Our laboratory customers move buffers, media and rinse water through silicone tube at the bench.
We want to offer them a mains-powered benchtop peristaltic pump with a touchscreen, and expect to sell 1,500 a year.

1. Flow: any rate from 5 mL/min to 3 L/min of water at a free outlet, in both directions, with a change of tube allowed. At least 1 L/min against 1.5 bar.
2. Tube: silicone with a 2.4 mm wall, in bores from 4.8 to 9.6 mm. Customers already stock it.
3. Nothing may run back through the tube when the pump stops.
4. Tube change: no tools, and no hand force above 50 N. The tube must be laid in sideways, because its ends are often already connected.
5. The tube must not creep through the pump while it runs.
6. Start, stop, reverse and full speed must work at once with wet gloves, without a menu.
7. Size: at most 175 mm wide, 350 mm deep and 260 mm high, over everything except plugs and tubing. It stands under a shelf.
8. Mass: at most 6 kg, carried in one hand.
9. Power: 230 V, 50 Hz, earthed and fused, on a detachable cord with an IEC 60320 C13 connector. At most 100 W drawn.
10. Remote control: a foot switch and an RS-485 link through one 9-pin D-sub socket at the rear.
11. Environment: a dry room with drips and spills, IP31. The pump is wiped daily with detergent and 70 % alcohol. If a tube bursts, the liquid must run out onto the bench and not into the case.
12. Cost: at most €450 ex works, with tooling spread over three years.

The designer's answer:

**What the largest tube asks for**

The 9.6 mm bore sets the head's size. With its 2.4 mm wall this tube is 14.4 mm outside, so on a track of 30 mm radius its centreline runs at 22.8 mm. One turn sweeps 2π × 22.8 mm × 72.4 mm² = 10.4 mL. The rollers' pinches take some of that, and I estimate 7 mL delivered. Then 3 L/min needs about 430 rpm. I plan for 600 rpm, where 5 mL a turn would still do. The smallest tube sweeps 2.9 mL, so 5 mL/min means about 2 rpm.

To shut the tube, I set the gap between roller and track at 4.0 mm, against 4.8 mm of double wall. The wall's section is π × 12 × 2.4 = 90 mm², which spreads to about 22.6 mm at that gap, so the rollers are 24 mm long. I estimate the tube's push at 200 N.

The number of rollers decides whether liquid runs back. Two rollers need more than 180° of track, and a bed that wraps that far can't be lifted straight off. Four need less track, but cost another axle and two bearings, and the extra pinch takes about 1 mL from each turn. Three rollers are 120° apart, and my track stays concentric over 130°, so one pinch is always shut.

For torque I estimate peaks of 0.8 N·m at a free outlet. Pressure adds 0.15 MPa × 7 mL / 2π = 0.17 N·m. A geared motor at 5:1 would have to turn at over 2,100 rpm for full flow, and would add a gearbox to the cost. I choose a 2 N·m closed-loop NEMA 23 stepper at 1:1, which also creeps at 2 rpm and reverses. At 600 rpm, 0.8 N·m is 50 W, so a 75 W, 24 V supply leaves 25 W for losses, screen and fan.

**Opening a head that pushes back**

The tube must be laid in sideways. A bed hinged at one shoulder would have its pin across the tube's way in, and the tube would have to be threaded under it. So the bed lifts right out between two plates 28 mm apart. The user lays the tube over the rollers and into a V notch on each side, drops the bed in and swings down two levers.

Each lever turns a 6 mm shaft with a cam at either end. The cams' noses have 8 mm of throw and run under 45° ledges in the plates, which gives at most 11.3 mm of bed travel per radian. Each lever holds half the 200 N, so against the tube a 28 mm lever needs no more than 100 × 11.3 / 28 = 40 N, before friction and the springs that grip the tube. It needs less in practice, because the tube isn't fully squeezed at that point. The noses come to rest 5° past dead centre, with the levers against the floors of their slots. The bed's legs wedge onto 20° seats, so the bed can't knock sideways.

Two springs on each side push a notched retainer onto the tube. At 0.84 N/mm each and 5.5 mm of compression, they give 9.2 N on the 9.6 mm tube.

**The rotor and its drive**

The rollers are stainless, 16 mm across, and each runs on two sealed 5 × 11 × 5 bearings. Their axles are pressed into two 3 mm discs, and the discs onto a shaft that runs in an 8 × 19 × 6 bearing in each plate. With a rigid coupling, the motor's two bearings and the head's two would fight over one line. So a greased acetal boot floats between the coupling's pocket and a tang on the rotor shaft, and allows 0.5 mm of misalignment any way. The price is about 5° of backlash.

An aluminium block carries the head 30 mm in front of the case and houses the coupling. Four screws clamp the case front between motor and block. The motor's pilot sits in the block, and two dowels place the head.

**A wet head on a dry case**

The plates, cradle and bed are PPS with 40 % glass, for stiffness and for the cleaners. Milled aluminium would avoid tooling, but these are ribbed shells with pockets. If a mould costs €12,000, three years' 4,500 shots carry under €3 each, far less than the milling time. Only the fits are machined: bearing seats, spigots and reamed holes. Twelve notches in the cradle's floor let out the liquid of a burst tube, in front of the case.

The case is 1.5 mm 304 sheet, laser cut and folded, which needs no tools of its own. It comes to roughly 0.21 m², so 2 mm sheet would add 0.8 kg and take the pump to 6.1 kg, over the limit. The hood is welded to two sides, and a floor with rear wall closes it from below. The ventilation slots are 2.2 mm wide, under the 2.5 mm that IP3X allows, and the roof's lip laps over the rear wall.

Width decides the layout inside. Supply and driver laid flat side by side need 97 + 75 = 172 mm, while the 175 mm limit leaves about 167 mm inside sheet and screw heads. So the driver stands on edge, 33 mm wide, in the draught of a 60 mm fan.

Height decides the panel. Its 109 mm of sheet, set upright above the head, would put the handle's top at 127 + 109 + 42 = 278 mm. At 45° it rises only 77 mm, and it can be read standing. It carries a 4.3 inch touchscreen and four real keys for the functions that must work with wet gloves. A film overlay covers the fixings, and foam behind the panel seals round screen and keys.

I buy the motor, driver, supply, screen, fan, bearings, C14 inlet with fuse, switch and D-sub socket.

**Building it**

Standoffs and an earth stud are pressed into the hood before the sides and the front feet's two brackets are welded on. Front feet, handle, screen, keys and overlay follow. The block goes on the front, and the motor comes from inside with its coupling. The chassis is fitted out and wired on the bench, then closes the case. The head is built on its rear plate: bearing, rotor, cradle, bed, front plate, two M3 screws. The boot goes into the coupling, and two M4 screws hold the head on.

**Against the brief**

1. Flow: to be tested. 7 mL a turn gives 4.2 L/min at 600 rpm, and 1 L/min at 1.5 bar needs about 1 N·m at 143 rpm.
2. Tube: met for the track, as every bore brings the same 4.8 mm of double wall to the 4.0 mm gap. The largest tube's 22.6 mm is close to the rollers' 24 mm, so its spread is to be tested; if it overhangs, the rollers must be longer. The retainers are a compromise, see 5.
3. No backflow: missed so far. One pinch is always shut, with 130° of track for 120° of pitch, but the rotor may spring back through its 5° of backlash when it stops, which is about 0.1 mL. A plug-in coupling without backlash must replace the boot; which one takes this misalignment has to be worked out. It holds the rotor only while the motor has power, so backflow with the mains off is to be tested.
4. Tube change: no tools and no threading, met. Lever force is to be tested; I expect about 32 N with friction. With two rollers under the largest tube the bed can stand about 17 mm high, and the cams catch it only from 16 mm. Then the user must turn the unpowered rotor by hand or nudge the bed down.
5. Creep: to be tested. On the 14.4 mm tube the springs reach about 18 N, twice the force on the smallest, and the retainers come up against their stops, which squeezes this tube harder still. Softer springs would let the small tube creep. If the large one is choked, the retainers need more travel.
6. Direct keys: there are four, outside any menu. Their response to wet gloves and their free return against the foam seal are to be tested.
7. Size: met, 157 mm wide over the case screws, 309 mm deep and 246 mm high, where 175, 350 and 260 mm are allowed.
8. Mass: met, 5.3 kg by calculation against 6 kg. Carrying in one hand is to be tested. The handle is 42 mm high and leaves 35 mm for the fingers, where 28 mm would leave only 21 mm. Lengthwise on the roof it would lie wholly behind the centre of mass, and the pump would hang nose down. So it stands crosswise at the front of the roof, about 10 mm behind the centre of mass, which still tilts the pump by about 4°.
9. Power: inlet, fuse and earth met, with a C14 inlet, its T2A fuse and earth studs on chassis and hood. The draw should be about 85 W at the supply's full load, to be tested.
10. Remote control: the D-sub 9 is there, with seven wires to the control board. Foot switch and RS-485 link are to be tested.
11. IP31, cleaners and burst tube: to be tested, the cleaners above all on the ABS keys and polycarbonate overlay.
12. Cost: not costed. Parts, labour and all the moulds must be added up against the €450 before release. Moulded head pieces, untooled sheet and the direct drive serve it.

Other trade-offs are mine too. Guarding the rollers is missed so far: no switch senses the bed, so the user must stop the pump before lifting it. A sealed switch must cut the motor's power when the bed lifts, and closing the bed mustn't restart the rotor. Its place in the wet head, its lead into the dry case and a contact that breaks the driver's 24 V have to be worked out. With all feet under the case, about 60 N straight down on the bed would tip the pump, and two levers pushed down together at 32 N each could come to that. So the front feet stand 30 + 10 + 28 = 68 mm in front of the case, under the bed's front face, on two brackets of 3 mm sheet beside the drains. Reversing loses about 0.1 mL to backlash with the largest tube. The rotor shaft is only a push fit in its bearings, so that the head opens for cleaning, and the inner rings may creep on it. A running test must show the wear, and if the shaft suffers, the rings must be clamped to it. The supply's screws enter it by 4.5 mm, which must be checked against the unit bought.

Open points, not yet in the model that follows:
- bed switch, which holds up release because someone could be hurt
- the coupling, which holds it up because the brief allows no backflow

design.py (build123d, millimetres) builds the pieces and their assembly, and ends with product, the parts list, where each made piece names the folder of its shop programs. Its other words: bodies: what moves as one, the first standing still; joins: how the copies of a body hold; joints: a tree, each at 0 in the pose drawn; after: joints that move first; holds_by: the pair that keeps a setting, or hand, or load; flexible: thin and springy; stops: copies that meet at the end of a range; couples: gears, screws, belts and cables; springs: their two ends; cables: drawn only; order: each copy with the way it comes from, and how far; show: about six seconds of the product at work; comes_out: pulls right out; tube: a soft hose that may be pinched shut; yearly: how many are made in a year; spec: the ratings, loads, sizes and flows of such a product; aside: pushed off its place meanwhile. Part 1 of 2:

FILE: design.py
"""Benchtop peristaltic pump: stainless case, touchscreen, three-roller head with a lift-out bed."""
from functools import cache
from math import atan2, cos, degrees, radians, sin, tan

from build123d import *


# Case
WIDTH, DEPTH, FLOOR, BROW, TOP, SLOPE = 152, 223, 8, 127, 204, 45
SHEET, BEND_R, SEAM = 1.5, 1.5, 0.4
INNER = WIDTH / 2 - SHEET
TRAY = INNER - SEAM / 2  # half width of the chassis; the case screws spring the sides onto it
CREST = (TOP - BROW) / tan(radians(SLOPE))
FLANGE, RELIEF, LIP = 16, 1.5, 10  # the roof's lip laps over the rear wall and sheds drips
CORNER = (20, 60)  # floor and rear wall have no flange this near their bend, to clear the punch
STERN = DEPTH - SHEET - SEAM  # outer face of the rear wall
REAR, EAVES = STERN - SHEET, TOP - SHEET - BEND_R  # its inner face and top edge
CASE_SCREWS = [(25, 17.5), (194, 17.5), (211.5, 182)]  # y, z; the upper one stands clear of the bend
REAR_FEET, FRONT_FEET = ([(x, y) for x in (65, -65)] for y in (197, -68))  # the front pair stands under the bed's front face
FEET = REAR_FEET + FRONT_FEET
BRACKET, BRACKET_T = (22, 78, 30), 3  # width, reach and height
CASE_HOLE, FOOT_D, FOOT_WEB = 3.8, 19, 3
HANDLE_Y, HANDLE_SPAN, HANDLE_H, HANDLE_R = 86, 108, 42, 11  # crosswise, as near the centre of mass as the roof allows
HANDLE_W, HANDLE_T, HANDLE_EDGE, HANDLE_TAP = 14, 7, 2.5, 12
HANDLE_HOLES = [(side * HANDLE_SPAN / 2, HANDLE_Y) for side in (-1, 1)]
CLEAR = {3: 3.4, 4: 4.5}  # clearance holes
CLINCH = {3: 4.2, 4: 5.4}  # holes for clinch nuts and standoffs

# Panel: x across, y up the slope, z out of it
PANEL = Plane((0, 0, BROW), x_dir=(1, 0, 0), z_dir=(0, -sin(radians(SLOPE)), cos(radians(SLOPE))))
OVERLAY, OVERLAY_Y, OVERLAY_T = (129, 90, 5), 55, 0.5
SCREEN_Y, WINDOW = 65, (102, 55, 0.5)  # high enough for the 95 x 53.9 active area of a 4.3 inch panel
CUT_OUT, BEZEL, SCREEN_BOARD = (104, 57, 1), (113, 68), (125, 67)  # the 105.5 x 67.2 panel lies in its frame behind the sheet
SCREEN_POSTS, SCREEN_DEEP = [(x, SCREEN_Y + y) for x in (-59.5, 59.5) for y in (-29, 29)], 8
GASKET, GASKET_T, GASKET_SET = (*BEZEL, 2), 1.5, 1  # free and squeezed
KEY_D, KEY_HOLE, KEY_X, KEY_Y, KEY_PITCH, KEY_PROUD, KEY_TRAVEL = 13, 13.4, 23, 22, 16.5, 1.5, 0.3
KEYS = [(KEY_X + (k - 1.5) * KEY_PITCH, KEY_Y) for k in range(4)]
KEY_BOARD, KEY_BOARD_Y, KEY_DEEP, SWITCH_H, PCB = (84, 21), 19.5, 10, 5, 1.6
KEY_GASKET, KEY_GASKET_Y, KEY_GASKET_T, KEY_WIPER = (68, 21.6, 2), 19.6, 2, 12  # its holes hug the keys
KEY_BRIM, KEY_SEAT = (15, 1.2), -SHEET - KEY_GASKET_T - 0.4  # the brim stays clear of the foam
KEY_POSTS = [(KEY_X - 37, 20), (KEY_X, 13.5), (KEY_X + 37, 20)]

# Inside the case
DRIVER, DRIVER_AT, DRIVER_PITCH = (33, 118, 75), (-52, 132), 112  # on edge, in the fan's draught
SUPPLY, SUPPLY_AT, SUPPLY_PITCH = (97, 99, 30), (21, 142), 55
DRIVER_HOLES = [(DRIVER_AT[0], DRIVER_AT[1] + side * DRIVER_PITCH / 2) for side in (-1, 1)]
SUPPLY_HOLES = [(SUPPLY_AT[0], SUPPLY_AT[1] + side * SUPPLY_PITCH / 2) for side in (-1, 1)]
BACK = Plane((0, REAR, 0), x_dir=(1, 0, 0), z_dir=(0, -1, 0))  # inner face of the rear wall: x across, y up
BOARD, BOARD_Z, BOARD_PITCH, BOARD_DEEP = (100, 60), 158, (92, 52), 8
BOARD_POSTS = [(x * BOARD_PITCH[0] / 2, BOARD_Z + y * BOARD_PITCH[1] / 2) for x in (-1, 1) for y in (-1, 1)]
INLET_AT, INLET, INLET_PITCH = (38, 66), (27, 31), 37  # IEC 60320 C14
ROCKER_AT, ROCKER = (38, 98), (19.4, 12.9)
SOCKET_AT, SOCKET, SOCKET_PITCH = (-36, 114), (18.6, 10.4), 25  # D-sub 9; the cut-out clears the plug's shell
EARTHS, HOOD_EARTH, STUD_D = [(38, 38), (14, 38)], (-45, 24), 4  # studs: the inlet's own, the bonding one, and one under the overlay
SUPPLY_POLES, INLET_POLES = {"+": 1, "-": 10.5, "E": 20, "N": 29.5, "L": 39}, {"L": (-7, 3), "N": (7, 3), "E": (0, 8)}
BOARD_PLUGS = {"supply": (-30, -21), "fan": (-20.5, -21), "driver": (-8, -21), "socket": (22, -21), "screen": (-15, 22), "keys": (12, 22)}  # pin 1 of each
KEY_PLUG, PLUG_PITCH = (-21, -6.5), 2.5
INLET_HOLES = [(INLET_AT[0] + side * INLET_PITCH / 2, INLET_AT[1]) for side in (-1, 1)]
SOCKET_HOLES = [(SOCKET_AT[0] + side * SOCKET_PITCH / 2, SOCKET_AT[1]) for side in (-1, 1)]
FAN_AT, FAN_W, FAN_T, FAN_PITCH = (-36, 70), 60, 15, 50
FAN_HOLES = [(FAN_AT[0] + x * FAN_PITCH / 2, FAN_AT[1] + y * FAN_PITCH / 2) for x in (-1, 1) for y in (-1, 1)]
VENT, VENT_PITCH = (22, 2.2), 4  # slots under 2.5 wide, for IP31
INTAKES = [((0, y), 21) for y in (32, 58)]  # middle and count of each row: in the floor under the motor
OUTLETS = [((FAN_AT[0], FAN_AT[1] + side * 12.5), 11) for side in (-1, 1)]  # and in the rear wall over the fan
CLIP, CLIP_EYE, TAPE_T = (19, 19, 2), (11, 8), 1  # foam tape lets the nylon clips swell on the steel
CLIP_RISE = TAPE_T + CLIP[2] + CLIP_EYE[1] / 2  # of the eye over the wall
SIDE_CLIPS, BACK_CLIPS = [(100, 150), (60, 110)], [(-61, 150), (60, 38)]  # panel and motor leads; panel and mains leads

# Head: x across, y up, z toward the user, about the middle of the rotor
AXIS_Z, GAP, FRONT_T, REAR_T = 74, 28, 12, 10
BLOCK_T = 30  # the head is centred on the case and stands off on its mounting block
HEAD = Plane((0, -BLOCK_T - REAR_T - GAP / 2, AXIS_Z), x_dir=(1, 0, 0), z_dir=(0, -1, 0))
FACE, SEAT = GAP / 2 + FRONT_T, -GAP / 2 - REAR_T  # the head's front and rear faces
HEAD_W, HEAD_TOP, HEAD_BOTTOM, CROWN_R, SHOULDER_R, HEEL_R, BEVEL = 96, 46, -36.5, 130, 16, 14, (4, 2)
SIDE, SPLIT, FLOAT = HEAD_W / 2, -4.5, 0.4  # the bed stands on wedge seats, its feet FLOAT above the cradle
WALL, RIB, CORNER_R, DRAFT, PLAY = 3, 2, 0.8, 0.6, 0.2
MOUNTS, TIES, PEGS = ([(-x, y), (x, y)] for x, y in ((29, -19.5), (19.5, -27), (19.5, 0)))
MOUNT_SINK, TIE_SINK, PEG_D, PEG_H, EYE_D = 4.5, 3, 6, 2, 11
SPIGOT_D, SPIGOT_H, SPIGOT_PLAY, SPIGOT_EDGE = 8, 2, 0.03, 0.4  # the plates' spigots in the cradle's reamed holes line the bearings up
DRAINS, DRAIN = (-34, -24.2, -10, 10, 24.2, 34), (5, 3)  # a notch at both ends of each bay of the cradle's floor
LABEL, LABEL_Y = (50, 15, 2), 24.5

# Rotor and track
TUBE_D, TUBE_WALL, TRACK_R, PINCH = 9.6, 2.4, 30, 4
WRAP, FLARE_R, EAVE = 130, 8, 8  # the track seals over WRAP and flares out to the height EAVE
TUBE_BEND, TUBE_DIP, TUBE_END = 16, 28, (140, -53)
ROLLER_D, ROLLER_L, ROLLERS = 16, 24, 3
ORBIT = TRACK_R - PINCH - ROLLER_D / 2
AXLES = [place.position for place in PolarLocations(ORBIT, ROLLERS, 90)]
DISC_D, DISC_T, DISC_Z, DISC_BORE, AXLE_END = 47, 3, ROLLER_L / 2 + 0.5, 10, 4
RECESS = 2  # the discs run in the plates
MAIN, SMALL = (8, 19, 6), (5, 11, 5)  # bearings 698 and 685: bore, outside, width
MAIN_SEAT, SMALL_SEAT = MAIN[1] - 0.05, SMALL[1] - 0.01  # bored for a press fit
JOURNAL, AXLE_D = MAIN[0] - 0.01, SMALL[0] - 0.005  # ground to a push fit: the hose's load turns with the inner rings
END_FLOAT, SHIM = 0.2, (5, 6.9, 0.3)  # no shoulder preloads a bearing; shims keep the rollers off the discs
SHOULDER, COLLAR = GAP / 2 + RECESS - END_FLOAT / 2, ROLLER_L / 2 - SMALL[2] - END_FLOAT / 2  # of shaft and axle, from the middle
BARREL_D, COLLAR_D, TANG_T, TANG_L, HUB_TIGHT, AXLE_TIGHT = 14, 6.5, 4, 8, 0.03, 0.02
BED_W, BED_RIBS = GAP - 2 * PLAY, 16
UNDER_BED = Plane((0, SPLIT, 0), x_dir=(1, 0, 0), z_dir=(0, 1, 0))

# Bed lock
PIVOT, LEVER_REST, LEVER_SWING = (39, 30.5), -50, 160
LEVER_L, LEVER_W, LEVER_ROOT, LEVER_T, HUB_D, SLOT_X = 28, 3.5, 6, 4, 10, 19
NOSE_D, THROW, CAM_T, CAMSHAFT_D, PIN_D, RUN = 6, 8, 6, 6, 2, 0.05  # the nose catches the bed 16 above its seat
LEDGE_ANGLE, POCKET_R = 135, THROW + NOSE_D / 2 + 0.6  # the nose rests 5 degrees past the ledge's normal; ledges and camshafts are greased
LEDGE_X, SILL = 33.3, (26, 24.5)  # the pocket's mouth; its sill falls outward
LEG_X, WEDGE_Y, WEDGE_ANGLE, WEDGE_TIGHT = 34.5, 3, 20, 0.04  # the cams spring the bed's legs onto the wedge seats
ROOT_R, ARCH_TOP, WELL_R = 3, EAVE + 0.5, 2  # the wedges peel the legs off the track, so their roots are rounded
GUIDE_TOP, GUIDE_T, GUIDE_H, GUIDE_PLAY, REBATE, LEAD_IN = 19.5, 2.5, 2.8, 0.3, (5.5, 3), 1.2
CAM_Z, PIVOTS = GAP / 2 + CAM_T / 2, [PIVOT, (-PIVOT[0], PIVOT[1])]

# Tube retainers
JAW_X, JAW_T, JAW_W, JAW_FOOT, JAW_TOP, JAW_PLAY, HOOK_TOP = 43.3, 2, 22.6, -3.2, 12, 0.4, 14
MOUTH_W, MOUTH_TOP, GABLE, SLIT, SLIT_Y = 20, 11.5, (13.5, 21, 1.2), (9, 1.5, 0.8), 4  # gable: height of shoulder and peak, depth
NOTCH_W, NOTCH_R, GRIP = 16, 2, 0.5  # square V notches; each flank dents the hose by GRIP
WELL_X, WELL_TOP, SHELF, STOP_PIN, STOP_D, JAW_TRAVEL = 36, 20, 6, (37.3, 9.5), 2.5, (-1.5, 5.5)  # for hoses of 9.6 to 14.4 outside
SPRING_X, SPRING_ZS, SPRING_D, SPRING_WIRE, SPRING_FREE, PIP = 40.9, (-3.6, 3.6), 4.4, 0.5, 19.5, (2.8, 4)  # 9 N a pair

# Drive
MOTOR_W, MOTOR_L, MOTOR_PITCH, PILOT_D, MOTOR_SHAFT, MOTOR_FLAT, MOTOR_FLANGE = 57, 76, 47.14, 38.1, 21, 3.5, 5  # NEMA 23
MOTOR_HOLES = [(x * MOTOR_PITCH / 2, y * MOTOR_PITCH / 2) for x in (-1, 1) for y in (-1, 1)]
BLOCK, BLOCK_BORE, NECK, NECK_L, BLOCK_TAP, DOWEL_DEEP = (70, 60, 6), 25, (MOTOR_W, MOTOR_W, 5), 14, 12, 9
RING_D, RING_H, PILOT_SEAT, PILOT_DEEP, ACCESS_D = 44, 1.2, PILOT_D + 0.1, 2, 4
COUPLING_D, COUPLING_L, COUPLING_BORE, GRUB_Z = 24, 25, 15.5, 7
BOOT_POCKET, BOOT_FLOAT = (18, 17, 3.5), 0.5  # motor and rotor may stand BOOT_FLOAT out of line, any way
BOOT_PLAY, TANG_PLAY = 0.25, 0.1  # the warm boot grows toward the pocket and away from the tang
BOOT_W, BOOT_R, TANG_FLAT = 12, 1.5, 7  # the torque racks the boot, so its window has round corners beyond the tang's flats
BOOT, BOOT_WINDOW = (BOOT_POCKET[0] - BOOT_PLAY, BOOT_W, BOOT_R), (TANG_FLAT + 2 * (BOOT_FLOAT + BOOT_R), TANG_T + TANG_PLAY, BOOT_R)
WALL_Z = SEAT - BLOCK_T  # the case front, seen from the head
COUPLING_Z = SEAT - 0.5 - COUPLING_L
ACCESS_Z = COUPLING_Z + GRUB_Z - WALL_Z

UP = (Align.CENTER, Align.CENTER, Align.MIN)
DOWN = (Align.CENTER, Align.CENTER, Align.MAX)
FLIP, TURN = Rot(180, 0, 0), Rot(0, 180, 0)


def polar(r, angle):
    return Vector(r * cos(radians(angle)), r * sin(radians(angle)))


def strip(*corners, side, sheet=SHEET, bend=BEND_R):
    """Section of bent sheet, from the corners of its outer face."""
    with BuildSketch() as section:
        with BuildLine():
            FilletPolyline(*corners, radius=bend + sheet)
            offset(amount=sheet, side=side)
        make_face()
    return section.sketch


def post(d, start, end):
    """A drafted round boss or core pin, d across at start."""
    with BuildPart() as part:
        with BuildSketch(Plane.XY.offset(start)):
            Circle(d / 2)
        extrude(amount=end - start, taper=DRAFT)
    return part.part


# ---- Case ----
def make_hood():
    with BuildPart() as hood:
        with BuildSketch(Plane.YZ):
            add(strip((0, FLOOR), (0, BROW), (CREST, TOP), (DEPTH, TOP), (DEPTH, TOP - LIP), side=Side.RIGHT))
        extrude(amount=INNER, both=True)
        with BuildSketch(HEAD.offset(WALL_Z)):  # for the drive
            Circle(RING_D / 2 + PLAY)
            with Locations(MOTOR_HOLES):
                Circle(CLEAR[4] / 2)
        with BuildSketch(PANEL):
            with Locations((0, SCREEN_Y)):
                RectangleRounded(*CUT_OUT)
            with Locations(KEYS):
                Circle(KEY_HOLE / 2)
            with Locations(SCREEN_POSTS + KEY_POSTS):
                Circle(CLINCH[3] / 2)
            with Locations(HOOD_EARTH):
                Circle(STUD_D / 2)
        with BuildSketch(Plane.XY.offset(TOP)):
            with Locations(HANDLE_HOLES):
                Circle(CLEAR[4] / 2)
        extrude(amount=-SHEET, mode=Mode.SUBTRACT)
    return hood.part


def make_side():
    with BuildPart() as side:
        with BuildSketch() as outline:
            Polygon((0, FLOOR), (DEPTH, FLOOR), (DEPTH, TOP), (CREST, TOP), (0, BROW), align=None)
            fillet([v for v in outline.vertices() if v.Y > FLOOR], BEND_R + SHEET)
            with Locations(CASE_SCREWS):
                Circle(CASE_HOLE / 2, mode=Mode.SUBTRACT)
        extrude(amount=SHEET)
    return side.part


def vents(rows):
    with BuildSketch() as slots:
        for at, count in rows:
            with Locations(at), GridLocations(VENT_PITCH, 0, count, 1):
                SlotOverall(*VENT, rotation=90)
    return slots.sketch


def make_chassis():
    """Floor and rear wall with four flanges; between the flanges the corner keeps the full width"""
    front = SHEET + SEAM
    with BuildPart() as chassis:
        for start, top, half in ((front, EAVES, TRAY - BEND_R - SHEET), (STERN - CORNER[0], FLOOR + CORNER[1], TRAY)):
            with BuildSketch(Plane.YZ):
                add(strip((start, FLOOR), (STERN, FLOOR), (STERN, top), side=Side.LEFT))
            extrude(amount=half, both=True)
        with BuildSketch(Plane.XZ.offset(-front)):
            add(strip((-TRAY, FLOOR + FLANGE), (-TRAY, FLOOR), (TRAY, FLOOR), (TRAY, FLOOR + FLANGE), side=Side.LEFT))
        extrude(amount=front + CORNER[0] + RELIEF - STERN)
        with BuildSketch(Plane.XY.offset(EAVES)):
            add(strip((-TRAY, STERN - FLANGE), (-TRAY, STERN), (TRAY, STERN), (TRAY, STERN - FLANGE), side=Side.RIGHT))
        extrude(amount=FLOOR + CORNER[1] + RELIEF - EAVES)
        with BuildSketch(Plane.YZ.offset(TRAY), Plane.YZ.offset(SHEET - TRAY)):
            with Locations(CASE_SCREWS):
                Circle(CLINCH[3] / 2)
        with BuildSketch(Plane.XY.offset(FLOOR + SHEET)):
            with Locations(REAR_FEET + DRIVER_HOLES):
                Circle(CLINCH[4] / 2)
            with Locations(SUPPLY_HOLES):
                Circle(CLEAR[3] / 2)
            add(vents(INTAKES))
        with BuildSketch(BACK):
            for at, size in ((INLET_AT, INLET), (ROCKER_AT, ROCKER), (SOCKET_AT, SOCKET)):
                with Locations(at):
                    Rectangle(*size)
            with Locations(BOARD_POSTS + INLET_HOLES):
                Circle(CLINCH[3] / 2)
            with Locations(SOCKET_HOLES + FAN_HOLES):
                Circle(CLEAR[3] / 2)
            with Locations(EARTHS):
                Circle(STUD_D / 2)
            add(vents(OUTLETS))
        extrude(amount=-SHEET, mode=Mode.SUBTRACT)
    return chassis.part


def make_front_bracket():
    """An angle that carries a front foot ahead of the case, beside the drains."""
    width, reach, rise = BRACKET
    with BuildPart() as bracket:
        with BuildSketch(Plane.YZ):
            add(strip((-reach, 0), (0, 0), (0, rise), side=Side.LEFT, sheet=BRACKET_T, bend=BRACKET_T))
        extrude(amount=width / 2, both=True)
        fillet(bracket.edges().filter_by(Axis.Z).group_by(Axis.Y)[0], 8)
        with Locations((0, FRONT_FEET[0][1], 0)):
            Cylinder(CLINCH[4] / 2, BRACKET_T, align=UP, mode=Mode.SUBTRACT)
    return bracket.part


def make_handle():
    half, rise = HANDLE_SPAN / 2, HANDLE_H - HANDLE_T / 2
    with BuildPart() as handle:
        with BuildLine(Plane.YZ):
            FilletPolyline((-half, 0), (-half, rise), (half, rise), (half, 0), radius=HANDLE_R)
        with BuildSketch():
            with Locations((0, -half)):
                RectangleRounded(HANDLE_W, HANDLE_T, HANDLE_EDGE)
        sweep()
        with GridLocations(0, HANDLE_SPAN, 1, 2):
            Cylinder(2, HANDLE_TAP, align=UP, mode=Mode.SUBTRACT)  # M4
    return handle.part


def make_overlay():
    with BuildPart() as overlay:
        with BuildSketch():
            with Locations((0, OVERLAY_Y)):
                RectangleRounded(*OVERLAY)
            with Locations((0, SCREEN_Y)):
                RectangleRounded(*WINDOW, mode=Mode.SUBTRACT)
            with Locations(KEYS):
                Circle(KEY_HOLE / 2, mode=Mode.SUBTRACT)
        extrude(amount=OVERLAY_T)
    return overlay.part


def make_screen_gasket():
    with BuildPart() as gasket:
        with BuildSketch():
            RectangleRounded(*GASKET)
            RectangleRounded(*CUT_OUT, mode=Mode.SUBTRACT)
        extrude(amount=GASKET_T)
    return gasket.part


def make_key_gasket():
    """Stuck behind the panel, it seals round each key's side and puts no load on the switch"""
    with BuildPart() as gasket:
        with BuildSketch():
            with Locations((KEY_X, KEY_GASKET_Y)):
                RectangleRounded(*KEY_GASKET)
            with Locations(KEYS):
                Circle(KEY_WIPER / 2, mode=Mode.SUBTRACT)
            with Locations(KEY_POSTS[1]):
                Circle((CLINCH[3] + PLAY) / 2, mode=Mode.SUBTRACT)
        extrude(amount=KEY_GASKET_T)
    return gasket.part


def make_key():
    """A hollow cap; its stem stands on the switch, which returns it, and its brim keeps it in the panel."""
    skin = 1.2
    with BuildPart() as key:
        add(post(KEY_D, KEY_SEAT, KEY_PROUD))
        fillet(key.edges().sort_by(Axis.Z)[-1], 0.6)
        add(post(KEY_BRIM[0], KEY_SEAT - KEY_BRIM[1], KEY_SEAT))
        add(post(KEY_D - 2 * skin, KEY_SEAT - KEY_BRIM[1], KEY_PROUD - skin), mode=Mode.SUBTRACT)
        add(post(2.4, KEY_PROUD - skin, SWITCH_H - KEY_DEEP))
    return key.part


def board(size, holes):
    with BuildPart() as bare:
        with BuildSketch():
            RectangleRounded(*size, 2)
            with Locations(holes):
                Circle(1.6, mode=Mode.SUBTRACT)
        extrude(amount=PCB)
    return bare.part


def make_key_board():
    return board(KEY_BOARD, [(x - KEY_X, y - KEY_BOARD_Y) for x, y in KEY_POSTS])


def make_control_board():
    return board(BOARD, [(x, z - BOARD_Z) for x, z in BOARD_POSTS])


# ---- Drive ----
def make_mounting_block():
    """Houses the coupling. Its ring takes the NEMA 23 pilot, its dowels centre the head."""
    with BuildPart() as block:
        with BuildSketch():
            RectangleRounded(*NECK)
        extrude(amount=NECK_L)
        with BuildSketch(Plane.XY.offset(NECK_L)):
            RectangleRounded(*BLOCK)
        extrude(amount=BLOCK_T - NECK_L)
        Cylinder(RING_D / 2, RING_H, align=DOWN)
        with Locations(Pos(0, 0, -RING_H) * FLIP):
            CounterBoreHole(BLOCK_BORE / 2, PILOT_SEAT / 2, PILOT_DEEP)
        with Locations((0, 0, ACCESS_Z)):  # from below, for the set screw's key
            Cylinder(ACCESS_D / 2, MOTOR_W, rotation=(90, 0, 0), align=UP, mode=Mode.SUBTRACT)
        with Locations(MOTOR_HOLES):
            Cylinder(2, BLOCK_TAP, align=UP, mode=Mode.SUBTRACT)
        with Locations((0, 0, BLOCK_T)):
            with Locations(MOUNTS):
                Hole(2, BLOCK_TAP)
            with Locations(PEGS):
                Hole(PEG_D / 2, DOWEL_DEEP)
    return block.part

def make_coupling():
    with BuildPart() as coupling:
        Cylinder(COUPLING_D / 2, COUPLING_L, align=UP)
        chamfer(coupling.edges().filter_by(GeomType.CIRCLE), 0.5)
        Cylinder(MAIN[0] / 2, COUPLING_BORE, align=UP, mode=Mode.SUBTRACT)
        with BuildSketch(Plane.XY.offset(COUPLING_L)):
            RectangleRounded(*BOOT_POCKET)
        extrude(amount=-TANG_L, mode=Mode.SUBTRACT)
        with Locations(Plane.YZ.offset(COUPLING_D / 2)), Locations((0, GRUB_Z)):
            Hole(2, COUPLING_D / 2)  # M4 set screw on the motor shaft's flat
    return coupling.part


def make_tang_boot():
    """The slider of an Oldham coupling: the tang slides along its window, and it slides across that in the coupling's pocket."""
    with BuildPart() as boot:
        with BuildSketch():
            RectangleRounded(*BOOT)
            RectangleRounded(*BOOT_WINDOW, mode=Mode.SUBTRACT)
        extrude(amount=-TANG_L)
        chamfer(boot.faces().sort_by(Axis.Z)[-1].inner_wires()[0].edges(), 1)  # leads the tang in
        chamfer(boot.faces().sort_by(Axis.Z)[0].outer_wire().edges(), 0.5)
    return boot.part


# ---- Head ----
@cache
def head_outline():
    with BuildSketch() as outline:
        with Locations((0, HEAD_BOTTOM)):
            Rectangle(HEAD_W, 100, align=(Align.CENTER, Align.MIN))
        with Locations((0, HEAD_TOP - CROWN_R)):
            Circle(CROWN_R, mode=Mode.INTERSECT)
        fillet(outline.vertices().group_by(Axis.Y)[-1], SHOULDER_R)
        fillet(outline.vertices().group_by(Axis.Y)[0], HEEL_R)
    return outline.sketch

def cam_pockets(deep):
    """Room for a cam's nose to swing under a slanted ledge, and to rise past it once it is turned away."""
    reach, rim = NOSE_D / 2 + THROW * cos(radians(LEVER_REST + 180 - LEDGE_ANGLE)), SIDE - 2.7
    with BuildPart() as pockets:
        with BuildSketch():
            with Locations(PIVOT):
                Circle(POCKET_R)
            split(bisect_by=Plane.YZ.offset(rim), keep=Keep.BOTTOM)
        extrude(amount=deep, dir=(0, 0, 1), taper=DRAFT)
        with Locations(Location(Vector(PIVOT) + polar(reach, LEDGE_ANGLE), LEDGE_ANGLE)):  # no draft: the nose bears on its whole width
            Box(5, 20, deep, align=(Align.MIN, Align.CENTER, Align.MIN), mode=Mode.SUBTRACT)
        with BuildSketch():
            Polygon((LEDGE_X, SILL[0]), (rim - 0.5, SILL[0]), (SIDE, SILL[1]), (SIDE + 1, SILL[1]), (SIDE + 1, HEAD_TOP), (LEDGE_X, HEAD_TOP), align=None)
        extrude(amount=deep)
        mirror(about=Plane.YZ)
    return pockets.part


def wedge_x(y):
    """The slanted inner face of the bed's leg at that height."""
    return LEG_X + (WEDGE_Y - y) * tan(radians(WEDGE_ANGLE))


def bed_guides():
    """Ribs that lead the bed's legs down, and flare into their wedge seats"""
    x, foot, knee = LEG_X - GUIDE_PLAY, wedge_x(SPLIT) + WEDGE_TIGHT, WEDGE_Y + (GUIDE_PLAY + WEDGE_TIGHT) / tan(radians(WEDGE_ANGLE))
    with BuildSketch() as guides:
        Polygon((foot, SPLIT), (x, knee), (x, GUIDE_TOP - 2), (x - 1, GUIDE_TOP), (x - GUIDE_T, GUIDE_TOP), (x - GUIDE_T, knee), (foot - GUIDE_T, SPLIT), align=None)
        mirror(about=Plane.YZ)
    return guides.sketch


@cache
def plate_blank(thick):
    with BuildPart() as blank:
        extrude(head_outline(), thick, taper=DRAFT)
        face = blank.faces().sort_by(Axis.Z)[-1]
        chamfer(face.edges(), *BEVEL, reference=face)
    return blank.part


def spigot():
    with BuildPart() as part:
        Cylinder((SPIGOT_D - SPIGOT_PLAY) / 2, SPIGOT_H, align=DOWN)
        chamfer(part.faces().sort_by(Axis.Z)[0].edges(), SPIGOT_EDGE)
    return part.part


def plate(thick):
    """What both head plates share: a ribbed shell from its inner face at z = 0, with bearing seat, cam pockets and guides."""
    deep, seat = thick - WALL, RECESS + MAIN[2]
    with BuildPart() as part:
        add(plate_blank(thick))
        with BuildSketch():  # coring
            offset(head_outline(), -WALL)
            with Locations(PIVOTS):
                Circle(POCKET_R + 2.5, mode=Mode.SUBTRACT)
            add(bed_guides(), mode=Mode.SUBTRACT)
            Circle(MAIN[1] / 2 + WALL, mode=Mode.SUBTRACT)
            for places, d in ((MOUNTS, 12.5), (TIES, 9), (PEGS, 10)):
                with Locations(places):
                    Circle(d / 2, mode=Mode.SUBTRACT)
            spokes = [((0, 0), to) for to in (*MOUNTS, *PEGS, *PIVOTS, (0, 1), (0, -1))]
            for (x, y), (u, v) in spokes + list(zip(MOUNTS, TIES)):
                with Locations(Location((x, y), degrees(atan2(v - y, u - x)))):
                    Rectangle(70, RIB, align=(Align.MIN, Align.CENTER), mode=Mode.SUBTRACT)
            offset(amount=-CORNER_R)
            offset(amount=CORNER_R)
        extrude(amount=deep, taper=DRAFT, mode=Mode.SUBTRACT)
        add([cam_pockets(deep - 0.5), post(DISC_D + 3, 0, RECESS)], mode=Mode.SUBTRACT)
        Cylinder(MAIN_SEAT / 2, seat, align=UP, mode=Mode.SUBTRACT)  # bearing 698
        add([post(MAIN[1] - 3, seat, seat + 0.5), post(EYE_D, thick, seat)], mode=Mode.SUBTRACT)
        extrude(bed_guides(), GUIDE_H, dir=(0, 0, -1))
        with Locations(MOUNTS):
            add(spigot())
            add(post(CLEAR[4] + 0.2, thick, -SPIGOT_H), mode=Mode.SUBTRACT)
    return part.part


def make_front_plate():
    with BuildPart() as front:
        add(plate(FRONT_T))
        with Locations(MOUNTS):
            add(post(9.4, FRONT_T, FRONT_T - MOUNT_SINK), mode=Mode.SUBTRACT)
        with Locations(TIES):
            add([post(6.4, FRONT_T, FRONT_T - TIE_SINK), post(CLEAR[3] + 0.2, 0, FRONT_T)], mode=Mode.SUBTRACT)
        with Locations(PEGS):  # bosses beside the shaft, cored from inside
            add(post(PEG_D, FRONT_T, FRONT_T + PEG_H))
            add(post(PEG_D, 0, FRONT_T - WALL), mode=Mode.SUBTRACT)
        with BuildSketch(Plane.XY.offset(FRONT_T)), Locations((0, LABEL_Y)):  # recess for the label
            RectangleRounded(*LABEL)
        extrude(amount=-0.3, mode=Mode.SUBTRACT)
    return front.part


def make_rear_plate():
    with BuildPart() as rear:
        add(plate(REAR_T))
        with Locations(TIES):  # for brass inserts
            add(post(4, 0, REAR_T - 1.5), mode=Mode.SUBTRACT)
        with Locations(PEGS):  # for the block's dowels
            add(post(PEG_D + PLAY, REAR_T, RECESS + WALL), mode=Mode.SUBTRACT)
    return rear.part


def tube_bend():
    """Centre of the bend where the tube leaves the track."""
    return polar(TRACK_R - TUBE_D / 2 + TUBE_BEND, 90 - WRAP / 2)


def tube_line(x):
    """Plane across the tube where it passes x on its way out: y above the tube, z along it."""
    start, way = tube_bend() + polar(TUBE_BEND, 270 - TUBE_DIP), polar(1, -TUBE_DIP)
    return Plane(start + way * (x - start.X) / way.X, x_dir=(0, 0, -1), z_dir=way)


def vee():
    """A notch for the hose, which lies at the origin; it opens upward."""
    root = -(TUBE_D / 2 - GRIP) / sin(radians(45))
    with BuildSketch() as notch:
        Polygon((0, root), (NOTCH_W / 2, root + NOTCH_W / 2), (NOTCH_W / 2, 8), (-NOTCH_W / 2, 8), (-NOTCH_W / 2, root + NOTCH_W / 2), align=None)
        fillet(notch.vertices().sort_by(Axis.Y)[0], NOTCH_R)
    return notch.sketch


def cradle_notches():
    with BuildPart() as notches:
        with BuildSketch(tube_line(SIDE - 7)):
            add(vee())
        extrude(amount=12)
        mirror(about=Plane.YZ)
    return notches.part


def make_cradle():
    """The trough under the rotor, with tubes for the four screws, drains, and a notch for the hose on each side."""
    with BuildPart() as cradle:
        with BuildSketch():
            add(head_outline())
            offset(head_outline(), -WALL, mode=Mode.SUBTRACT)
            split(bisect_by=Plane.XZ.offset(FLOAT - SPLIT))
            for x, y in MOUNTS + TIES:
                with Locations((x, y)):
                    Circle(5.8 if (x, y) in MOUNTS else 4)
                    Rectangle(RIB + 0.5, y - HEAD_BOTTOM - 1.5, align=(Align.CENTER, Align.MAX))
        extrude(amount=GAP / 2, taper=DRAFT)
        with Locations(MOUNTS):
            Hole(SPIGOT_D / 2)
        with Locations(TIES):
            add(post(CLEAR[3] + 0.4, GAP / 2, 0), mode=Mode.SUBTRACT)
        with BuildSketch(Plane.XY.offset(GAP / 2)), Locations([(x, HEAD_BOTTOM + WALL / 2) for x in DRAINS]):
            Rectangle(DRAIN[0], WALL + 1.5)
        extrude(amount=-DRAIN[1], taper=DRAFT, mode=Mode.SUBTRACT)
        mirror(about=Plane.XY)
        add(cradle_notches(), mode=Mode.SUBTRACT)
    return cradle.part


def bed_profile():
    with BuildSketch() as profile:
        add(head_outline())
        split(bisect_by=Plane.XZ.offset(-EAVE), keep=Keep.BOTTOM)
        Circle(TRACK_R, mode=Mode.SUBTRACT)
        fillet([v for v in profile.vertices() if abs(v.X) < TRACK_R], FLARE_R)
    return profile.sketch


@cache
def bed_coring():
    """Pockets in one face of the bed: down to a middle web, but shallower beside the lever slots"""
    with BuildPart() as coring:
        with BuildSketch(Plane.XY.offset(-BED_W / 2)):
            offset(bed_profile(), -WALL)
            with Locations((0, EAVE + 5)):
                Rectangle(SIDE, HEAD_TOP, align=Align.MIN, mode=Mode.INTERSECT)
            with GridLocations(BED_RIBS, 0, 3, 1):
                Rectangle(RIB, 2 * HEAD_TOP, mode=Mode.SUBTRACT)
            with Locations(Location(PIVOT, LEVER_REST + 90) * Pos(5, 0)):
                SlotCenterToCenter(10, CAMSHAFT_D + 2 * RIB, mode=Mode.SUBTRACT)
            with Locations((WELL_X - WALL, WELL_TOP + RIB)):
                Rectangle(SIDE, WELL_TOP, align=(Align.MIN, Align.MAX), mode=Mode.SUBTRACT)
            offset(amount=-CORNER_R)
            offset(amount=CORNER_R)
        extrude(amount=(BED_W - WALL) / 2, taper=DRAFT)
        with BuildSketch():  # jacket round the lever slot
            Polygon((BED_RIBS, 40), (29.5, 37.5), (31, 32), (31, 27.5), (36.5, WELL_TOP), (SIDE, WELL_TOP), (SIDE, HEAD_TOP), (BED_RIBS, HEAD_TOP), align=None)
        extrude(amount=LEVER_T / 2 + 2.5, both=True, mode=Mode.SUBTRACT)
        with Locations((LEG_X, WEDGE_Y, -BED_W / 2)):  # rebate for the plate's guide
            Box(REBATE[0], GUIDE_TOP + 1 - WEDGE_Y, REBATE[1], align=(Align.MAX, Align.MIN, Align.MIN))
        mirror(about=Plane.YZ)
    return coring.part


def bed_draft():
    with BuildPart() as wedge:
        with BuildSketch():
            Rectangle(HEAD_W, 2 * GAP)
        extrude(amount=60, taper=DRAFT)
    return UNDER_BED * wedge.part


def tunnels():
    """Arched ways for the hose through the legs, under the track's flare"""
    with BuildPart() as tunnel:
        with BuildSketch(UNDER_BED), Locations((LEG_X - ROOT_R, 0)):
            Rectangle(WELL_X + WELL_R - LEG_X + ROOT_R, MOUTH_W, align=(Align.MIN, Align.CENTER))
        extrude(amount=ARCH_TOP - SPLIT, taper=DRAFT)
        fillet(tunnel.edges().filter_by(Axis.X).group_by(Axis.Y)[-1], ROOT_R)
        extrude(bed_profile(), GAP, both=True, mode=Mode.SUBTRACT)
        mirror(about=Plane.YZ)
    return tunnel.part


@cache
def retainer_guides():
    """From the tunnel outward: spring well, groove for the blade, and mouth."""
    with BuildPart() as guides:
        for x0, x1, width, top in ((WELL_X - PLAY, JAW_X + 2 * JAW_PLAY, MOUTH_W, WELL_TOP),
                                   (JAW_X - JAW_PLAY, JAW_X + JAW_T + JAW_PLAY, JAW_W + 2 * JAW_PLAY, JAW_TOP + JAW_TRAVEL[1]),
                                   (JAW_X, SIDE + 1, MOUTH_W, MOUTH_TOP)):
            with BuildSketch() as section, Locations((x0, 0)):
                Rectangle(x1 - x0, width, align=(Align.MIN, Align.CENTER))
                if top == WELL_TOP:
                    fillet(section.vertices().group_by(Axis.X)[0], WELL_R)
            extrude(amount=top - SPLIT, taper=DRAFT)
        with Locations([(SPRING_X, z, WELL_TOP - SPLIT) for z in SPRING_ZS]):  # pips that centre the springs
            add(post(PIP[0], 0, -PIP[1]), mode=Mode.SUBTRACT)
        mirror(about=Plane.YZ)
    return UNDER_BED * guides.part


def gables():
    """The pointed recess over each mouth."""
    half, (shoulder, peak, deep) = MOUTH_W / 2 - 0.3, GABLE
    with BuildPart() as recess:
        with BuildSketch(Plane((SIDE - deep, 0, 0), x_dir=(0, 0, -1), z_dir=polar(1, -DRAFT))):
            Polygon((-half, EAVE), (half, EAVE), (half - 0.1, shoulder), (0, peak), (0.1 - half, shoulder), align=None)
        extrude(amount=2 * deep)
        mirror(about=Plane.YZ)
    return recess.part


@cache
def lever_slots():
    """Their slanted floors stop the levers at both ends of the swing."""
    raised = [Vector(at).rotate(Axis.Z, LEVER_SWING) for at in ((LEVER_L, LEVER_W / 2), (0, LEVER_ROOT - LEVER_W / 2))]
    with BuildPart() as slots:
        with BuildSketch():
            with Locations(Location(PIVOT, LEVER_REST)):
                Polygon(*raised, (0, -LEVER_W / 2), (LEVER_L, -LEVER_W / 2), (LEVER_L, 30), (-LEVER_L, 30), align=None)
            with Locations((PIVOT[0], PIVOT[1] + 10)):
                SlotCenterToCenter(20, HUB_D + 2, rotation=90)
            with Locations(Location((SLOT_X, HEAD_TOP - 4), -11)):  # the shallow end follows the crown
                Rectangle(SIDE, 10, align=(Align.CENTER, Align.MIN))
        extrude(amount=LEVER_T, both=True)
        with BuildSketch(Plane((SLOT_X, HEAD_TOP, 0), x_dir=(1, 0, 0), z_dir=(0, -1, 0))):
            SlotOverall(40, LEVER_T + 0.9, align=(Align.MIN, Align.CENTER))
        extrude(amount=35, taper=DRAFT, mode=Mode.INTERSECT)
        mirror(about=Plane.YZ)
    return slots.part


def bed_blank():
    """The arched track, with a leg on each side that wedges onto the plates' seats."""
    half = BED_W / 2
    with BuildPart() as bed:
        with BuildSketch():
            Polygon((wedge_x(SPLIT), SPLIT), (SIDE, SPLIT), (SIDE, EAVE), (LEG_X, EAVE), (LEG_X, WEDGE_Y), align=None)
            mirror(about=Plane.YZ)
            add(bed_profile())
            offset(amount=ROOT_R)
            offset(amount=-ROOT_R)
        extrude(amount=half, both=True)
        add(bed_draft(), mode=Mode.INTERSECT)
        chamfer(bed.edges().filter_by(Axis.X).group_by(Axis.Y)[0], LEAD_IN)  # feet and track lead the bed in between the plates
        with Locations(Pos(0, 0, half), FLIP * Pos(0, 0, half)):
            Cone(TRACK_R - LEAD_IN, TRACK_R + LEAD_IN, 2 * LEAD_IN, align=DOWN, mode=Mode.SUBTRACT)
        add([tunnels(), retainer_guides(), gables(), lever_slots(), bed_coring(), TURN * bed_coring()], mode=Mode.SUBTRACT)
    return bed.part


def make_bed():
    with BuildPart() as bed:
        add(bed_blank())
        for (x, y), d in ((PIVOT, CAMSHAFT_D), (STOP_PIN, STOP_D)):
            with Locations((x, y), (-x, y)):
                Hole(d / 2)
    return bed.part


def lever_outline():
    with BuildSketch() as outline:
        Circle(HUB_D / 2)
        Polygon((0, -LEVER_W / 2), (LEVER_L, -LEVER_W / 2), (LEVER_L, LEVER_W / 2), (0, LEVER_ROOT - LEVER_W / 2), align=None)
        fillet([v for v in outline.vertices() if abs(v.Y) > 1], 1)
    return outline.sketch


def make_lever():
    with BuildPart() as lever:
        extrude(lever_outline(), LEVER_T / 2, both=True)
        Hole(CAMSHAFT_D / 2)
        Cylinder(PIN_D / 2, HUB_D + 1, rotation=(90, 0, 0), mode=Mode.SUBTRACT)
    return lever.part


def cam_outline():
    """Hub and round nose; the ledge's tip passes through the waist between them."""
    with BuildSketch() as outline:
        Circle(HUB_D / 2)
        with Locations((-THROW, 0)):
            Circle(NOSE_D / 2)
        Rectangle(THROW, NOSE_D / 2, align=(Align.MAX, Align.CENTER))
        offset(amount=2)
        offset(amount=-2)
    return outline.sketch


def make_cam():
    with BuildPart() as cam:
        extrude(cam_outline(), CAM_T / 2, both=True)
        Cylinder(CAMSHAFT_D / 2, CAM_T, mode=Mode.SUBTRACT)
        Cylinder(PIN_D / 2, HUB_D + 1, rotation=(90, 0, 0), mode=Mode.SUBTRACT)
    return cam.part


def make_camshaft():
    with BuildPart() as shaft:
        Cylinder((CAMSHAFT_D - RUN) / 2, GAP + 2 * CAM_T)
        chamfer(shaft.edges().filter_by(GeomType.CIRCLE), 0.3)
        with Locations([(0, 0, z) for z in (-CAM_Z, 0, CAM_Z)]):
            Cylinder(PIN_D / 2, CAMSHAFT_D + 1, rotation=(90, 0, 0), mode=Mode.SUBTRACT)
    return shaft.part


def make_retainer():
    """A notched blade. Three hooked ribs on its back hold the two springs and catch on the stop pin."""
    back = Plane((JAW_X, 0, 0), x_dir=(0, 0, 1), z_dir=(-1, 0, 0))
    hook = STOP_PIN[1] + STOP_D / 2 - JAW_TRAVEL[0]
    with BuildPart() as retainer:
        with Locations((JAW_X, JAW_FOOT, 0)):
            Box(JAW_T, JAW_TOP - JAW_FOOT, JAW_W, align=(Align.MIN, Align.MIN, Align.CENTER))
        for bottom, reach in ((SHELF - 2, STOP_PIN[0] + STOP_D / 2 + PLAY), (hook, WELL_X + PLAY)):
            with BuildSketch(back):
                with Locations((0, bottom)):
                    Rectangle(2 * SPRING_ZS[1] + SPRING_D + 3.6, HOOK_TOP - bottom, align=(Align.CENTER, Align.MIN))
                with Locations([(z, SHELF) for z in SPRING_ZS]):
                    Rectangle(SPRING_D + 0.4, HOOK_TOP, align=(Align.CENTER, Align.MIN), mode=Mode.SUBTRACT)
            extrude(amount=JAW_X - reach, taper=DRAFT)
        with BuildSketch(tube_line(JAW_X - 5)):
            add(vee(), rotation=180)
        extrude(amount=12, mode=Mode.SUBTRACT)
        with BuildSketch(back.offset(-JAW_T)), Locations((0, SLIT_Y)):
            SlotOverall(*SLIT[:2], rotation=90)
        extrude(amount=SLIT[2], mode=Mode.SUBTRACT)
    return retainer.part


def make_retainer_spring():
    return ring(SPRING_D - 2 * SPRING_WIRE, SPRING_D, WELL_TOP - SHELF)


# ---- Rotor ----
def turned(*steps, edge=0.3):
    """A stepped shaft from (diameter, from, to), with chamfered ends."""
    with BuildPart() as shaft:
        for d, start, end in steps:
            with Locations((0, 0, start)):
                Cylinder(d / 2, end - start, align=UP)
        rims = shaft.edges().filter_by(GeomType.CIRCLE).sort_by(Axis.Z)
        chamfer([rims[0], rims[-1]], edge)
    return shaft.part


def make_rotor_shaft():
    with BuildPart() as shaft:
        add(turned((JOURNAL, SEAT - TANG_L, FACE - 0.5), (DISC_BORE + HUB_TIGHT, -SHOULDER, SHOULDER), (BARREL_D, -DISC_Z, DISC_Z), edge=0.5))
        with Locations((0, 0, SEAT)), GridLocations(0, TANG_T + MAIN[0], 1, 2):  # the tang
            Box(MAIN[0], MAIN[0], TANG_L, align=DOWN, mode=Mode.SUBTRACT)
        with Locations((0, 0, FACE - 0.5)):  # centre hole
            Cone(0, 1.5, 1.5, align=DOWN, mode=Mode.SUBTRACT)
    return shaft.part


def make_rotor_disc():
    with BuildPart() as disc:
        with BuildSketch():
            Circle(DISC_D / 2)
            Circle(DISC_BORE / 2, mode=Mode.SUBTRACT)
            with Locations(AXLES):
                Circle(AXLE_END / 2, mode=Mode.SUBTRACT)
        extrude(amount=DISC_T)
    return disc.part


def make_axle():
    end = DISC_Z + DISC_T
    return turned((AXLE_END + AXLE_TIGHT, -end, end), (AXLE_D, -DISC_Z, DISC_Z), (COLLAR_D, -COLLAR, COLLAR))


def make_roller():
    with BuildPart() as roller:
        add(turned((ROLLER_D, -ROLLER_L / 2, ROLLER_L / 2), edge=0.5))
        with Locations(Pos(0, 0, ROLLER_L / 2), Pos(0, 0, -ROLLER_L / 2) * FLIP):  # bearings 685
            CounterBoreHole(SMALL[1] / 2 - 1, SMALL_SEAT / 2, SMALL[2])
    return roller.part


# ---- Bought parts ----
@cache
def tube_path():
    """Along the track and out at both sides."""
    leave, out = polar(TRACK_R - TUBE_D / 2, 90 - WRAP / 2), tube_line(SIDE + 2)
    start, way = Vector(-out.origin.X, out.origin.Y), polar(1, 180 + TUBE_DIP)
    with BuildLine() as path:
        bend = JernArc(leave, polar(1, -WRAP / 2), TUBE_BEND, WRAP / 2 - TUBE_DIP)
        Line(bend @ 1, out.origin)
        mirror(about=Plane.YZ)
        ThreePointArc((-leave.X, leave.Y), (0, leave.length), leave)
        TangentArc(out.origin, TUBE_END, tangent=out.z_dir)
        back = TangentArc(start, start + way * 13 - (0, 0, 7.5), tangent=way)  # the suction end is led back along the case
        Line(back @ 1, back @ 1 + (back % 1) * 90)
    return path.wire()


def make_tube():
    """Drawn round all along; each roller flattens it to PINCH"""
    with BuildPart() as tube:
        with BuildSketch(Plane(tube_path() @ 0, z_dir=tube_path() % 0)):
            Circle(TUBE_D / 2)
            Circle(TUBE_D / 2 - TUBE_WALL, mode=Mode.SUBTRACT)
        sweep(path=tube_path())
    return tube.part


def ring(bore, d, height, start=0):
    with BuildPart() as part:
        with BuildSketch(Plane.XY.offset(start)):
            Circle(d / 2)
            if bore:
                Circle(bore / 2, mode=Mode.SUBTRACT)
        extrude(amount=height)
    return part.part


def unit(*boxes, holes=(), d=3):
    """The outside of a bought unit, from boxes (x, y, z of the underside, length, width, height)."""
    with BuildPart() as part:
        for *at, length, width, height in boxes:
            with Locations(tuple(at)):
                Box(length, width, height, align=UP)
        for x, y, z, deep in holes:
            with Locations((x, y, z)):
                Cylinder(d / 2, deep, align=UP, mode=Mode.SUBTRACT)
    return part.part


def screw(d, length, socket=False):
    head_d, head_h = {3: (5.5, 3), 4: (7, 4)}[d] if socket else {3: (5.6, 2.4), 4: (8, 3.1)}[d]
    with BuildPart() as part:
        Cylinder(head_d / 2, head_h, align=UP)
        fillet(part.edges().sort_by(Axis.Z)[-1], head_h * (0.1 if socket else 0.55))
        Cylinder(d / 2, length, align=DOWN)
        with BuildSketch(Plane.XY.offset(head_h)):
            if socket:
                RegularPolygon(d * 0.45, 6)
            else:
                Rectangle(d, d / 4)
                Rectangle(d / 4, d)
        extrude(amount=-head_h / 2, mode=Mode.SUBTRACT)
    return part.part


def nut(d, flats, height):
    with BuildPart() as part:
        with BuildSketch():
            RegularPolygon(flats / 2, 6, major_radius=False)
            Circle(d / 2, mode=Mode.SUBTRACT)
        extrude(amount=height)
    return part.part


def clinch_nut(d):
    return ring(d, *{3: (6.3, 1.5), 4: (7.9, 2)}[d]) + ring(d, CLINCH[d], -0.9)


def make_foot():
    with BuildPart() as foot:
        Cone(FOOT_D / 2 - 1.5, FOOT_D / 2, FLOOR, align=UP)
        fillet(foot.edges().sort_by(Axis.Z)[0], 2)
        with Locations(FLIP):
            CounterBoreHole(CLEAR[4] / 2, 4.5, FLOOR - FOOT_WEB)
    return foot.part

def make_motor():
    with BuildPart() as motor:
        with BuildSketch():
            RectangleRounded(MOTOR_W, MOTOR_W, 4)
            with Locations(MOTOR_HOLES):
                Circle(2.5, mode=Mode.SUBTRACT)
        extrude(amount=-MOTOR_FLANGE)
        with BuildSketch(Plane.XY.offset(-MOTOR_FLANGE)):
            Rectangle(MOTOR_W, MOTOR_W)
            with GridLocations(MOTOR_W, MOTOR_W, 2, 2):
                RectangleRounded(20, 20, 4, mode=Mode.SUBTRACT)
        extrude(amount=MOTOR_FLANGE - MOTOR_L)
        Cylinder(PILOT_D / 2, 1.6, align=UP)
        with Locations((0, 0, -MOTOR_L)):  # encoder cover
            Cylinder(24, 20, align=DOWN)
        Cylinder(MAIN[0] / 2 + RUN, 40, mode=Mode.SUBTRACT)
    return motor.part


def make_motor_shaft():
    with BuildPart() as shaft:
        add(ring(0, MAIN[0], MOTOR_SHAFT + 20, -20))
        with Locations((MOTOR_FLAT, 0, 5)):
            Box(2, MAIN[0], MOTOR_SHAFT, align=(Align.MIN, Align.CENTER, Align.MIN), mode=Mode.SUBTRACT)
    return shaft.part

def make_screen():
    return unit((0, SCREEN_Y, -SCREEN_DEEP, *BEZEL, SCREEN_DEEP - SHEET - GASKET_SET),
                (0, SCREEN_Y, -SCREEN_DEEP - PCB, *SCREEN_BOARD, PCB), (0, SCREEN_Y, -SCREEN_DEEP - PCB - 5, 14, 6, 5),
                holes=[(*at, -SCREEN_DEEP - PCB, PCB) for at in SCREEN_POSTS], d=3.2)


def make_driver():
    w, l, h = DRIVER
    return unit((0, 0, 0, w, l, 3), (0, 0, 3, w, l - 20, h - 3), (0, 0, h, 12, 90, 8),
                holes=[(0, y - DRIVER_AT[1], 0, 3) for x, y in DRIVER_HOLES], d=CLEAR[4])


def make_supply():
    """Its terminals face the rear wall, under a cover."""
    w, l, h = SUPPLY
    return unit((0, -7, 0, w, l - 14, h), (0, 0, 0, w, l, 6), (20, l / 2 - 7, 6, 50, 14, 12), (20, l / 2 - 7, 18, 52, 14, 2),
                holes=[(0, y - SUPPLY_AT[1], 0, 6) for x, y in SUPPLY_HOLES])


def make_fan():
    """Frame, struts and hub, without the blades"""
    with BuildPart() as fan:
        with BuildSketch():
            RectangleRounded(FAN_W, FAN_W, 4)
            Circle(FAN_W / 2 - 1.5, mode=Mode.SUBTRACT)
            with GridLocations(FAN_PITCH, FAN_PITCH, 2, 2):
                Circle(CLEAR[3] / 2, mode=Mode.SUBTRACT)
            Circle(12)
        extrude(amount=FAN_T)
        Box(FAN_W - 1, 3, 2, align=UP)
    return fan.part


def make_clip():
    """The leads run through its eye along y."""
    with BuildPart() as clip:
        Box(*CLIP, align=UP)
        Box(CLIP_EYE[0] + 3, 6, CLIP[2] + CLIP_EYE[1] + 1.5, align=UP)
        with Locations((0, 0, CLIP[2])):
            Box(CLIP_EYE[0], 6, CLIP_EYE[1], align=UP, mode=Mode.SUBTRACT)
    return clip.part


def make_inlet():
    """Flange on z = 0, pointing out of the case, with its fuse drawer and three tabs."""
    with BuildPart() as inlet:
        add(unit((0, 0, 0, 45, 35, 3), (0, 0, -19, INLET[0] - 0.4, INLET[1] - 0.4, 19), (0, -11, 3, 22, 8, 1),
                 *[(x, y, -27, 0.8, 4.8, 8) for x, y in INLET_POLES.values()],
                 holes=[(x - INLET_AT[0], 0, 0, 3) for x, y in INLET_HOLES], d=CLEAR[3]))
        with BuildSketch(Plane.XY.offset(3)) as mouth, Locations((0, 5)):
            Rectangle(24, 16)
            chamfer(mouth.vertices().group_by(Axis.Y)[-1], 4.5)
            with Locations((-7, -2), (7, -2), (0, 2)):
                Rectangle(2, 4, mode=Mode.SUBTRACT)
        extrude(amount=-16, mode=Mode.SUBTRACT)
    return inlet.part


def make_socket():
    return unit((0, 0, 0, 31, 12.5, 4), (0, 0, -6, 16.3, 7.9, 6), (0, 0, 4, 16, 6, 5),
                holes=[(x - SOCKET_AT[0], 0, 0, 4) for x, y in SOCKET_HOLES])


if __name__ == "__main__":
    panel, back, head = PANEL.location, BACK.location, HEAD.location
    outside = back * Pos(0, 0, -SHEET)
    sides = [head, head * TURN]
    pivots = [side * Location(PIVOT, LEVER_REST) for side in sides]
    axles = [head * Pos(at) for at in AXLES]
    races = [axle * way * Pos(0, 0, ROLLER_L / 2 - SMALL[2]) for axle in axles for way in (Pos(), FLIP)]
    mains = [side * Pos(0, 0, GAP / 2) for side in sides]
    clips = [*(Pos(-INNER, y, z) * Rot(0, 90, 0) for y, z in SIDE_CLIPS), *(back * Pos(at) for at in BACK_CLIPS)]
    case_holes = [Pos(way * INNER, y, z) * Rot(0, way * 90, 0) for way in (1, -1) for y, z in CASE_SCREWS]
    motor = head * Pos(0, 0, WALL_Z - SHEET)
    earths = [*(back * Pos(at) for at in EARTHS), panel * Pos(*HOOD_EARTH, -SHEET) * TURN]
    handle_holes = [Pos(*at, TOP - SHEET) * FLIP for at in HANDLE_HOLES]
    motor_holes = [motor * Pos(*at, -MOTOR_FLANGE) * FLIP for at in MOTOR_HOLES]
    wave4 = ring(4.3, 9, 0.5)
    side, key, roller, axle, disc, cam, lever, camshaft, retainer, spring, foot, bracket = (make() for make in (
        make_side, make_key, make_roller, make_axle, make_rotor_disc, make_cam, make_lever, make_camshaft, make_retainer, make_retainer_spring, make_foot, make_front_bracket))
    m3x6, m3x8, m4x8, clinch3, clinch4 = screw(3, 6), screw(3, 8), screw(4, 8), clinch_nut(3), clinch_nut(4)
    assembly = Compound(children=[
        Pos() * make_hood(),  # Hood-1
        *[Plane.YZ.offset(x).location * side for x in (INNER, -WIDTH / 2)],  # Side
        Pos() * make_chassis(),  # Chassis-1
        *[at * FLIP * Pos(0, 0, INNER - TRAY + SHEET) * clinch3 for at in case_holes],  # Case nut
        *[at * Pos(0, 0, SHEET) * m3x6 for at in case_holes],  # Case screw
        Pos(0, HANDLE_Y, TOP) * Rot(0, 0, 90) * make_handle(),  # Handle-1
        *[at * ring(4.3, 9, 0.8) for at in handle_holes],  # Handle washer
        *[at * Pos(0, 0, 0.8) * screw(4, 10) for at in handle_holes],  # Handle screw
        *[Pos(x, 0, FLOOR) * bracket for x, y in FRONT_FEET],  # Front bracket
        *[Pos(at) * foot for at in FEET],  # Foot
        *[Pos(*at, FLOOR + sheet) * clinch4 for feet, sheet in ((REAR_FEET, SHEET), (FRONT_FEET, BRACKET_T)) for at in feet],  # Foot nut
        *[Pos(*at, FLOOR - FOOT_WEB) * FLIP * m4x8 for at in FEET],  # Foot screw
        panel * make_overlay(),  # Overlay-1
        panel * make_screen(),  # Touchscreen-1
        panel * Pos(0, SCREEN_Y, -SHEET - GASKET_T) * make_screen_gasket(),  # Screen gasket-1
        *[panel * Pos(at) * FLIP * ring(3, CLINCH[3], SCREEN_DEEP) for at in SCREEN_POSTS],  # Screen standoff
        *[panel * Pos(*at, -SCREEN_DEEP - PCB) * FLIP * m3x6 for at in SCREEN_POSTS],  # Screen screw
        panel * Pos(0, 0, -SHEET - KEY_GASKET_T) * make_key_gasket(),  # Key gasket-1
        *[panel * Pos(at) * key for at in KEYS],  # Key
        *[panel * Pos(*at, -KEY_DEEP) * unit((0, 0, 0, 6, 6, 3.5), holes=[(0, 0, 3 - KEY_TRAVEL, 1)], d=3.6) for at in KEYS],  # Key switch
        *[panel * Pos(*at, -KEY_DEEP) * ring(0, 3.5, SWITCH_H - 3, 3) for at in KEYS],  # Key plunger
        panel * Pos(KEY_X, KEY_BOARD_Y, -KEY_DEEP - PCB) * make_key_board(),  # Key board-1
        *[panel * Pos(at) * FLIP * ring(3, CLINCH[3], KEY_DEEP) for at in KEY_POSTS],  # Key standoff
        *[panel * Pos(*at, -KEY_DEEP - PCB) * FLIP * m3x6 for at in KEY_POSTS],  # Key board screw
        back * Pos(0, BOARD_Z, BOARD_DEEP - SHEET) * make_control_board(),  # Control board-1
        *[outside * Pos(at) * ring(3, CLINCH[3], BOARD_DEEP) for at in BOARD_POSTS],  # Board standoff
        *[outside * Pos(*at, BOARD_DEEP + PCB) * m3x6 for at in BOARD_POSTS],  # Board screw
        Pos(*DRIVER_AT, FLOOR + SHEET) * make_driver(),  # Motor driver-1
        *[Pos(*at, FLOOR) * FLIP * clinch4 for at in DRIVER_HOLES],  # Driver nut
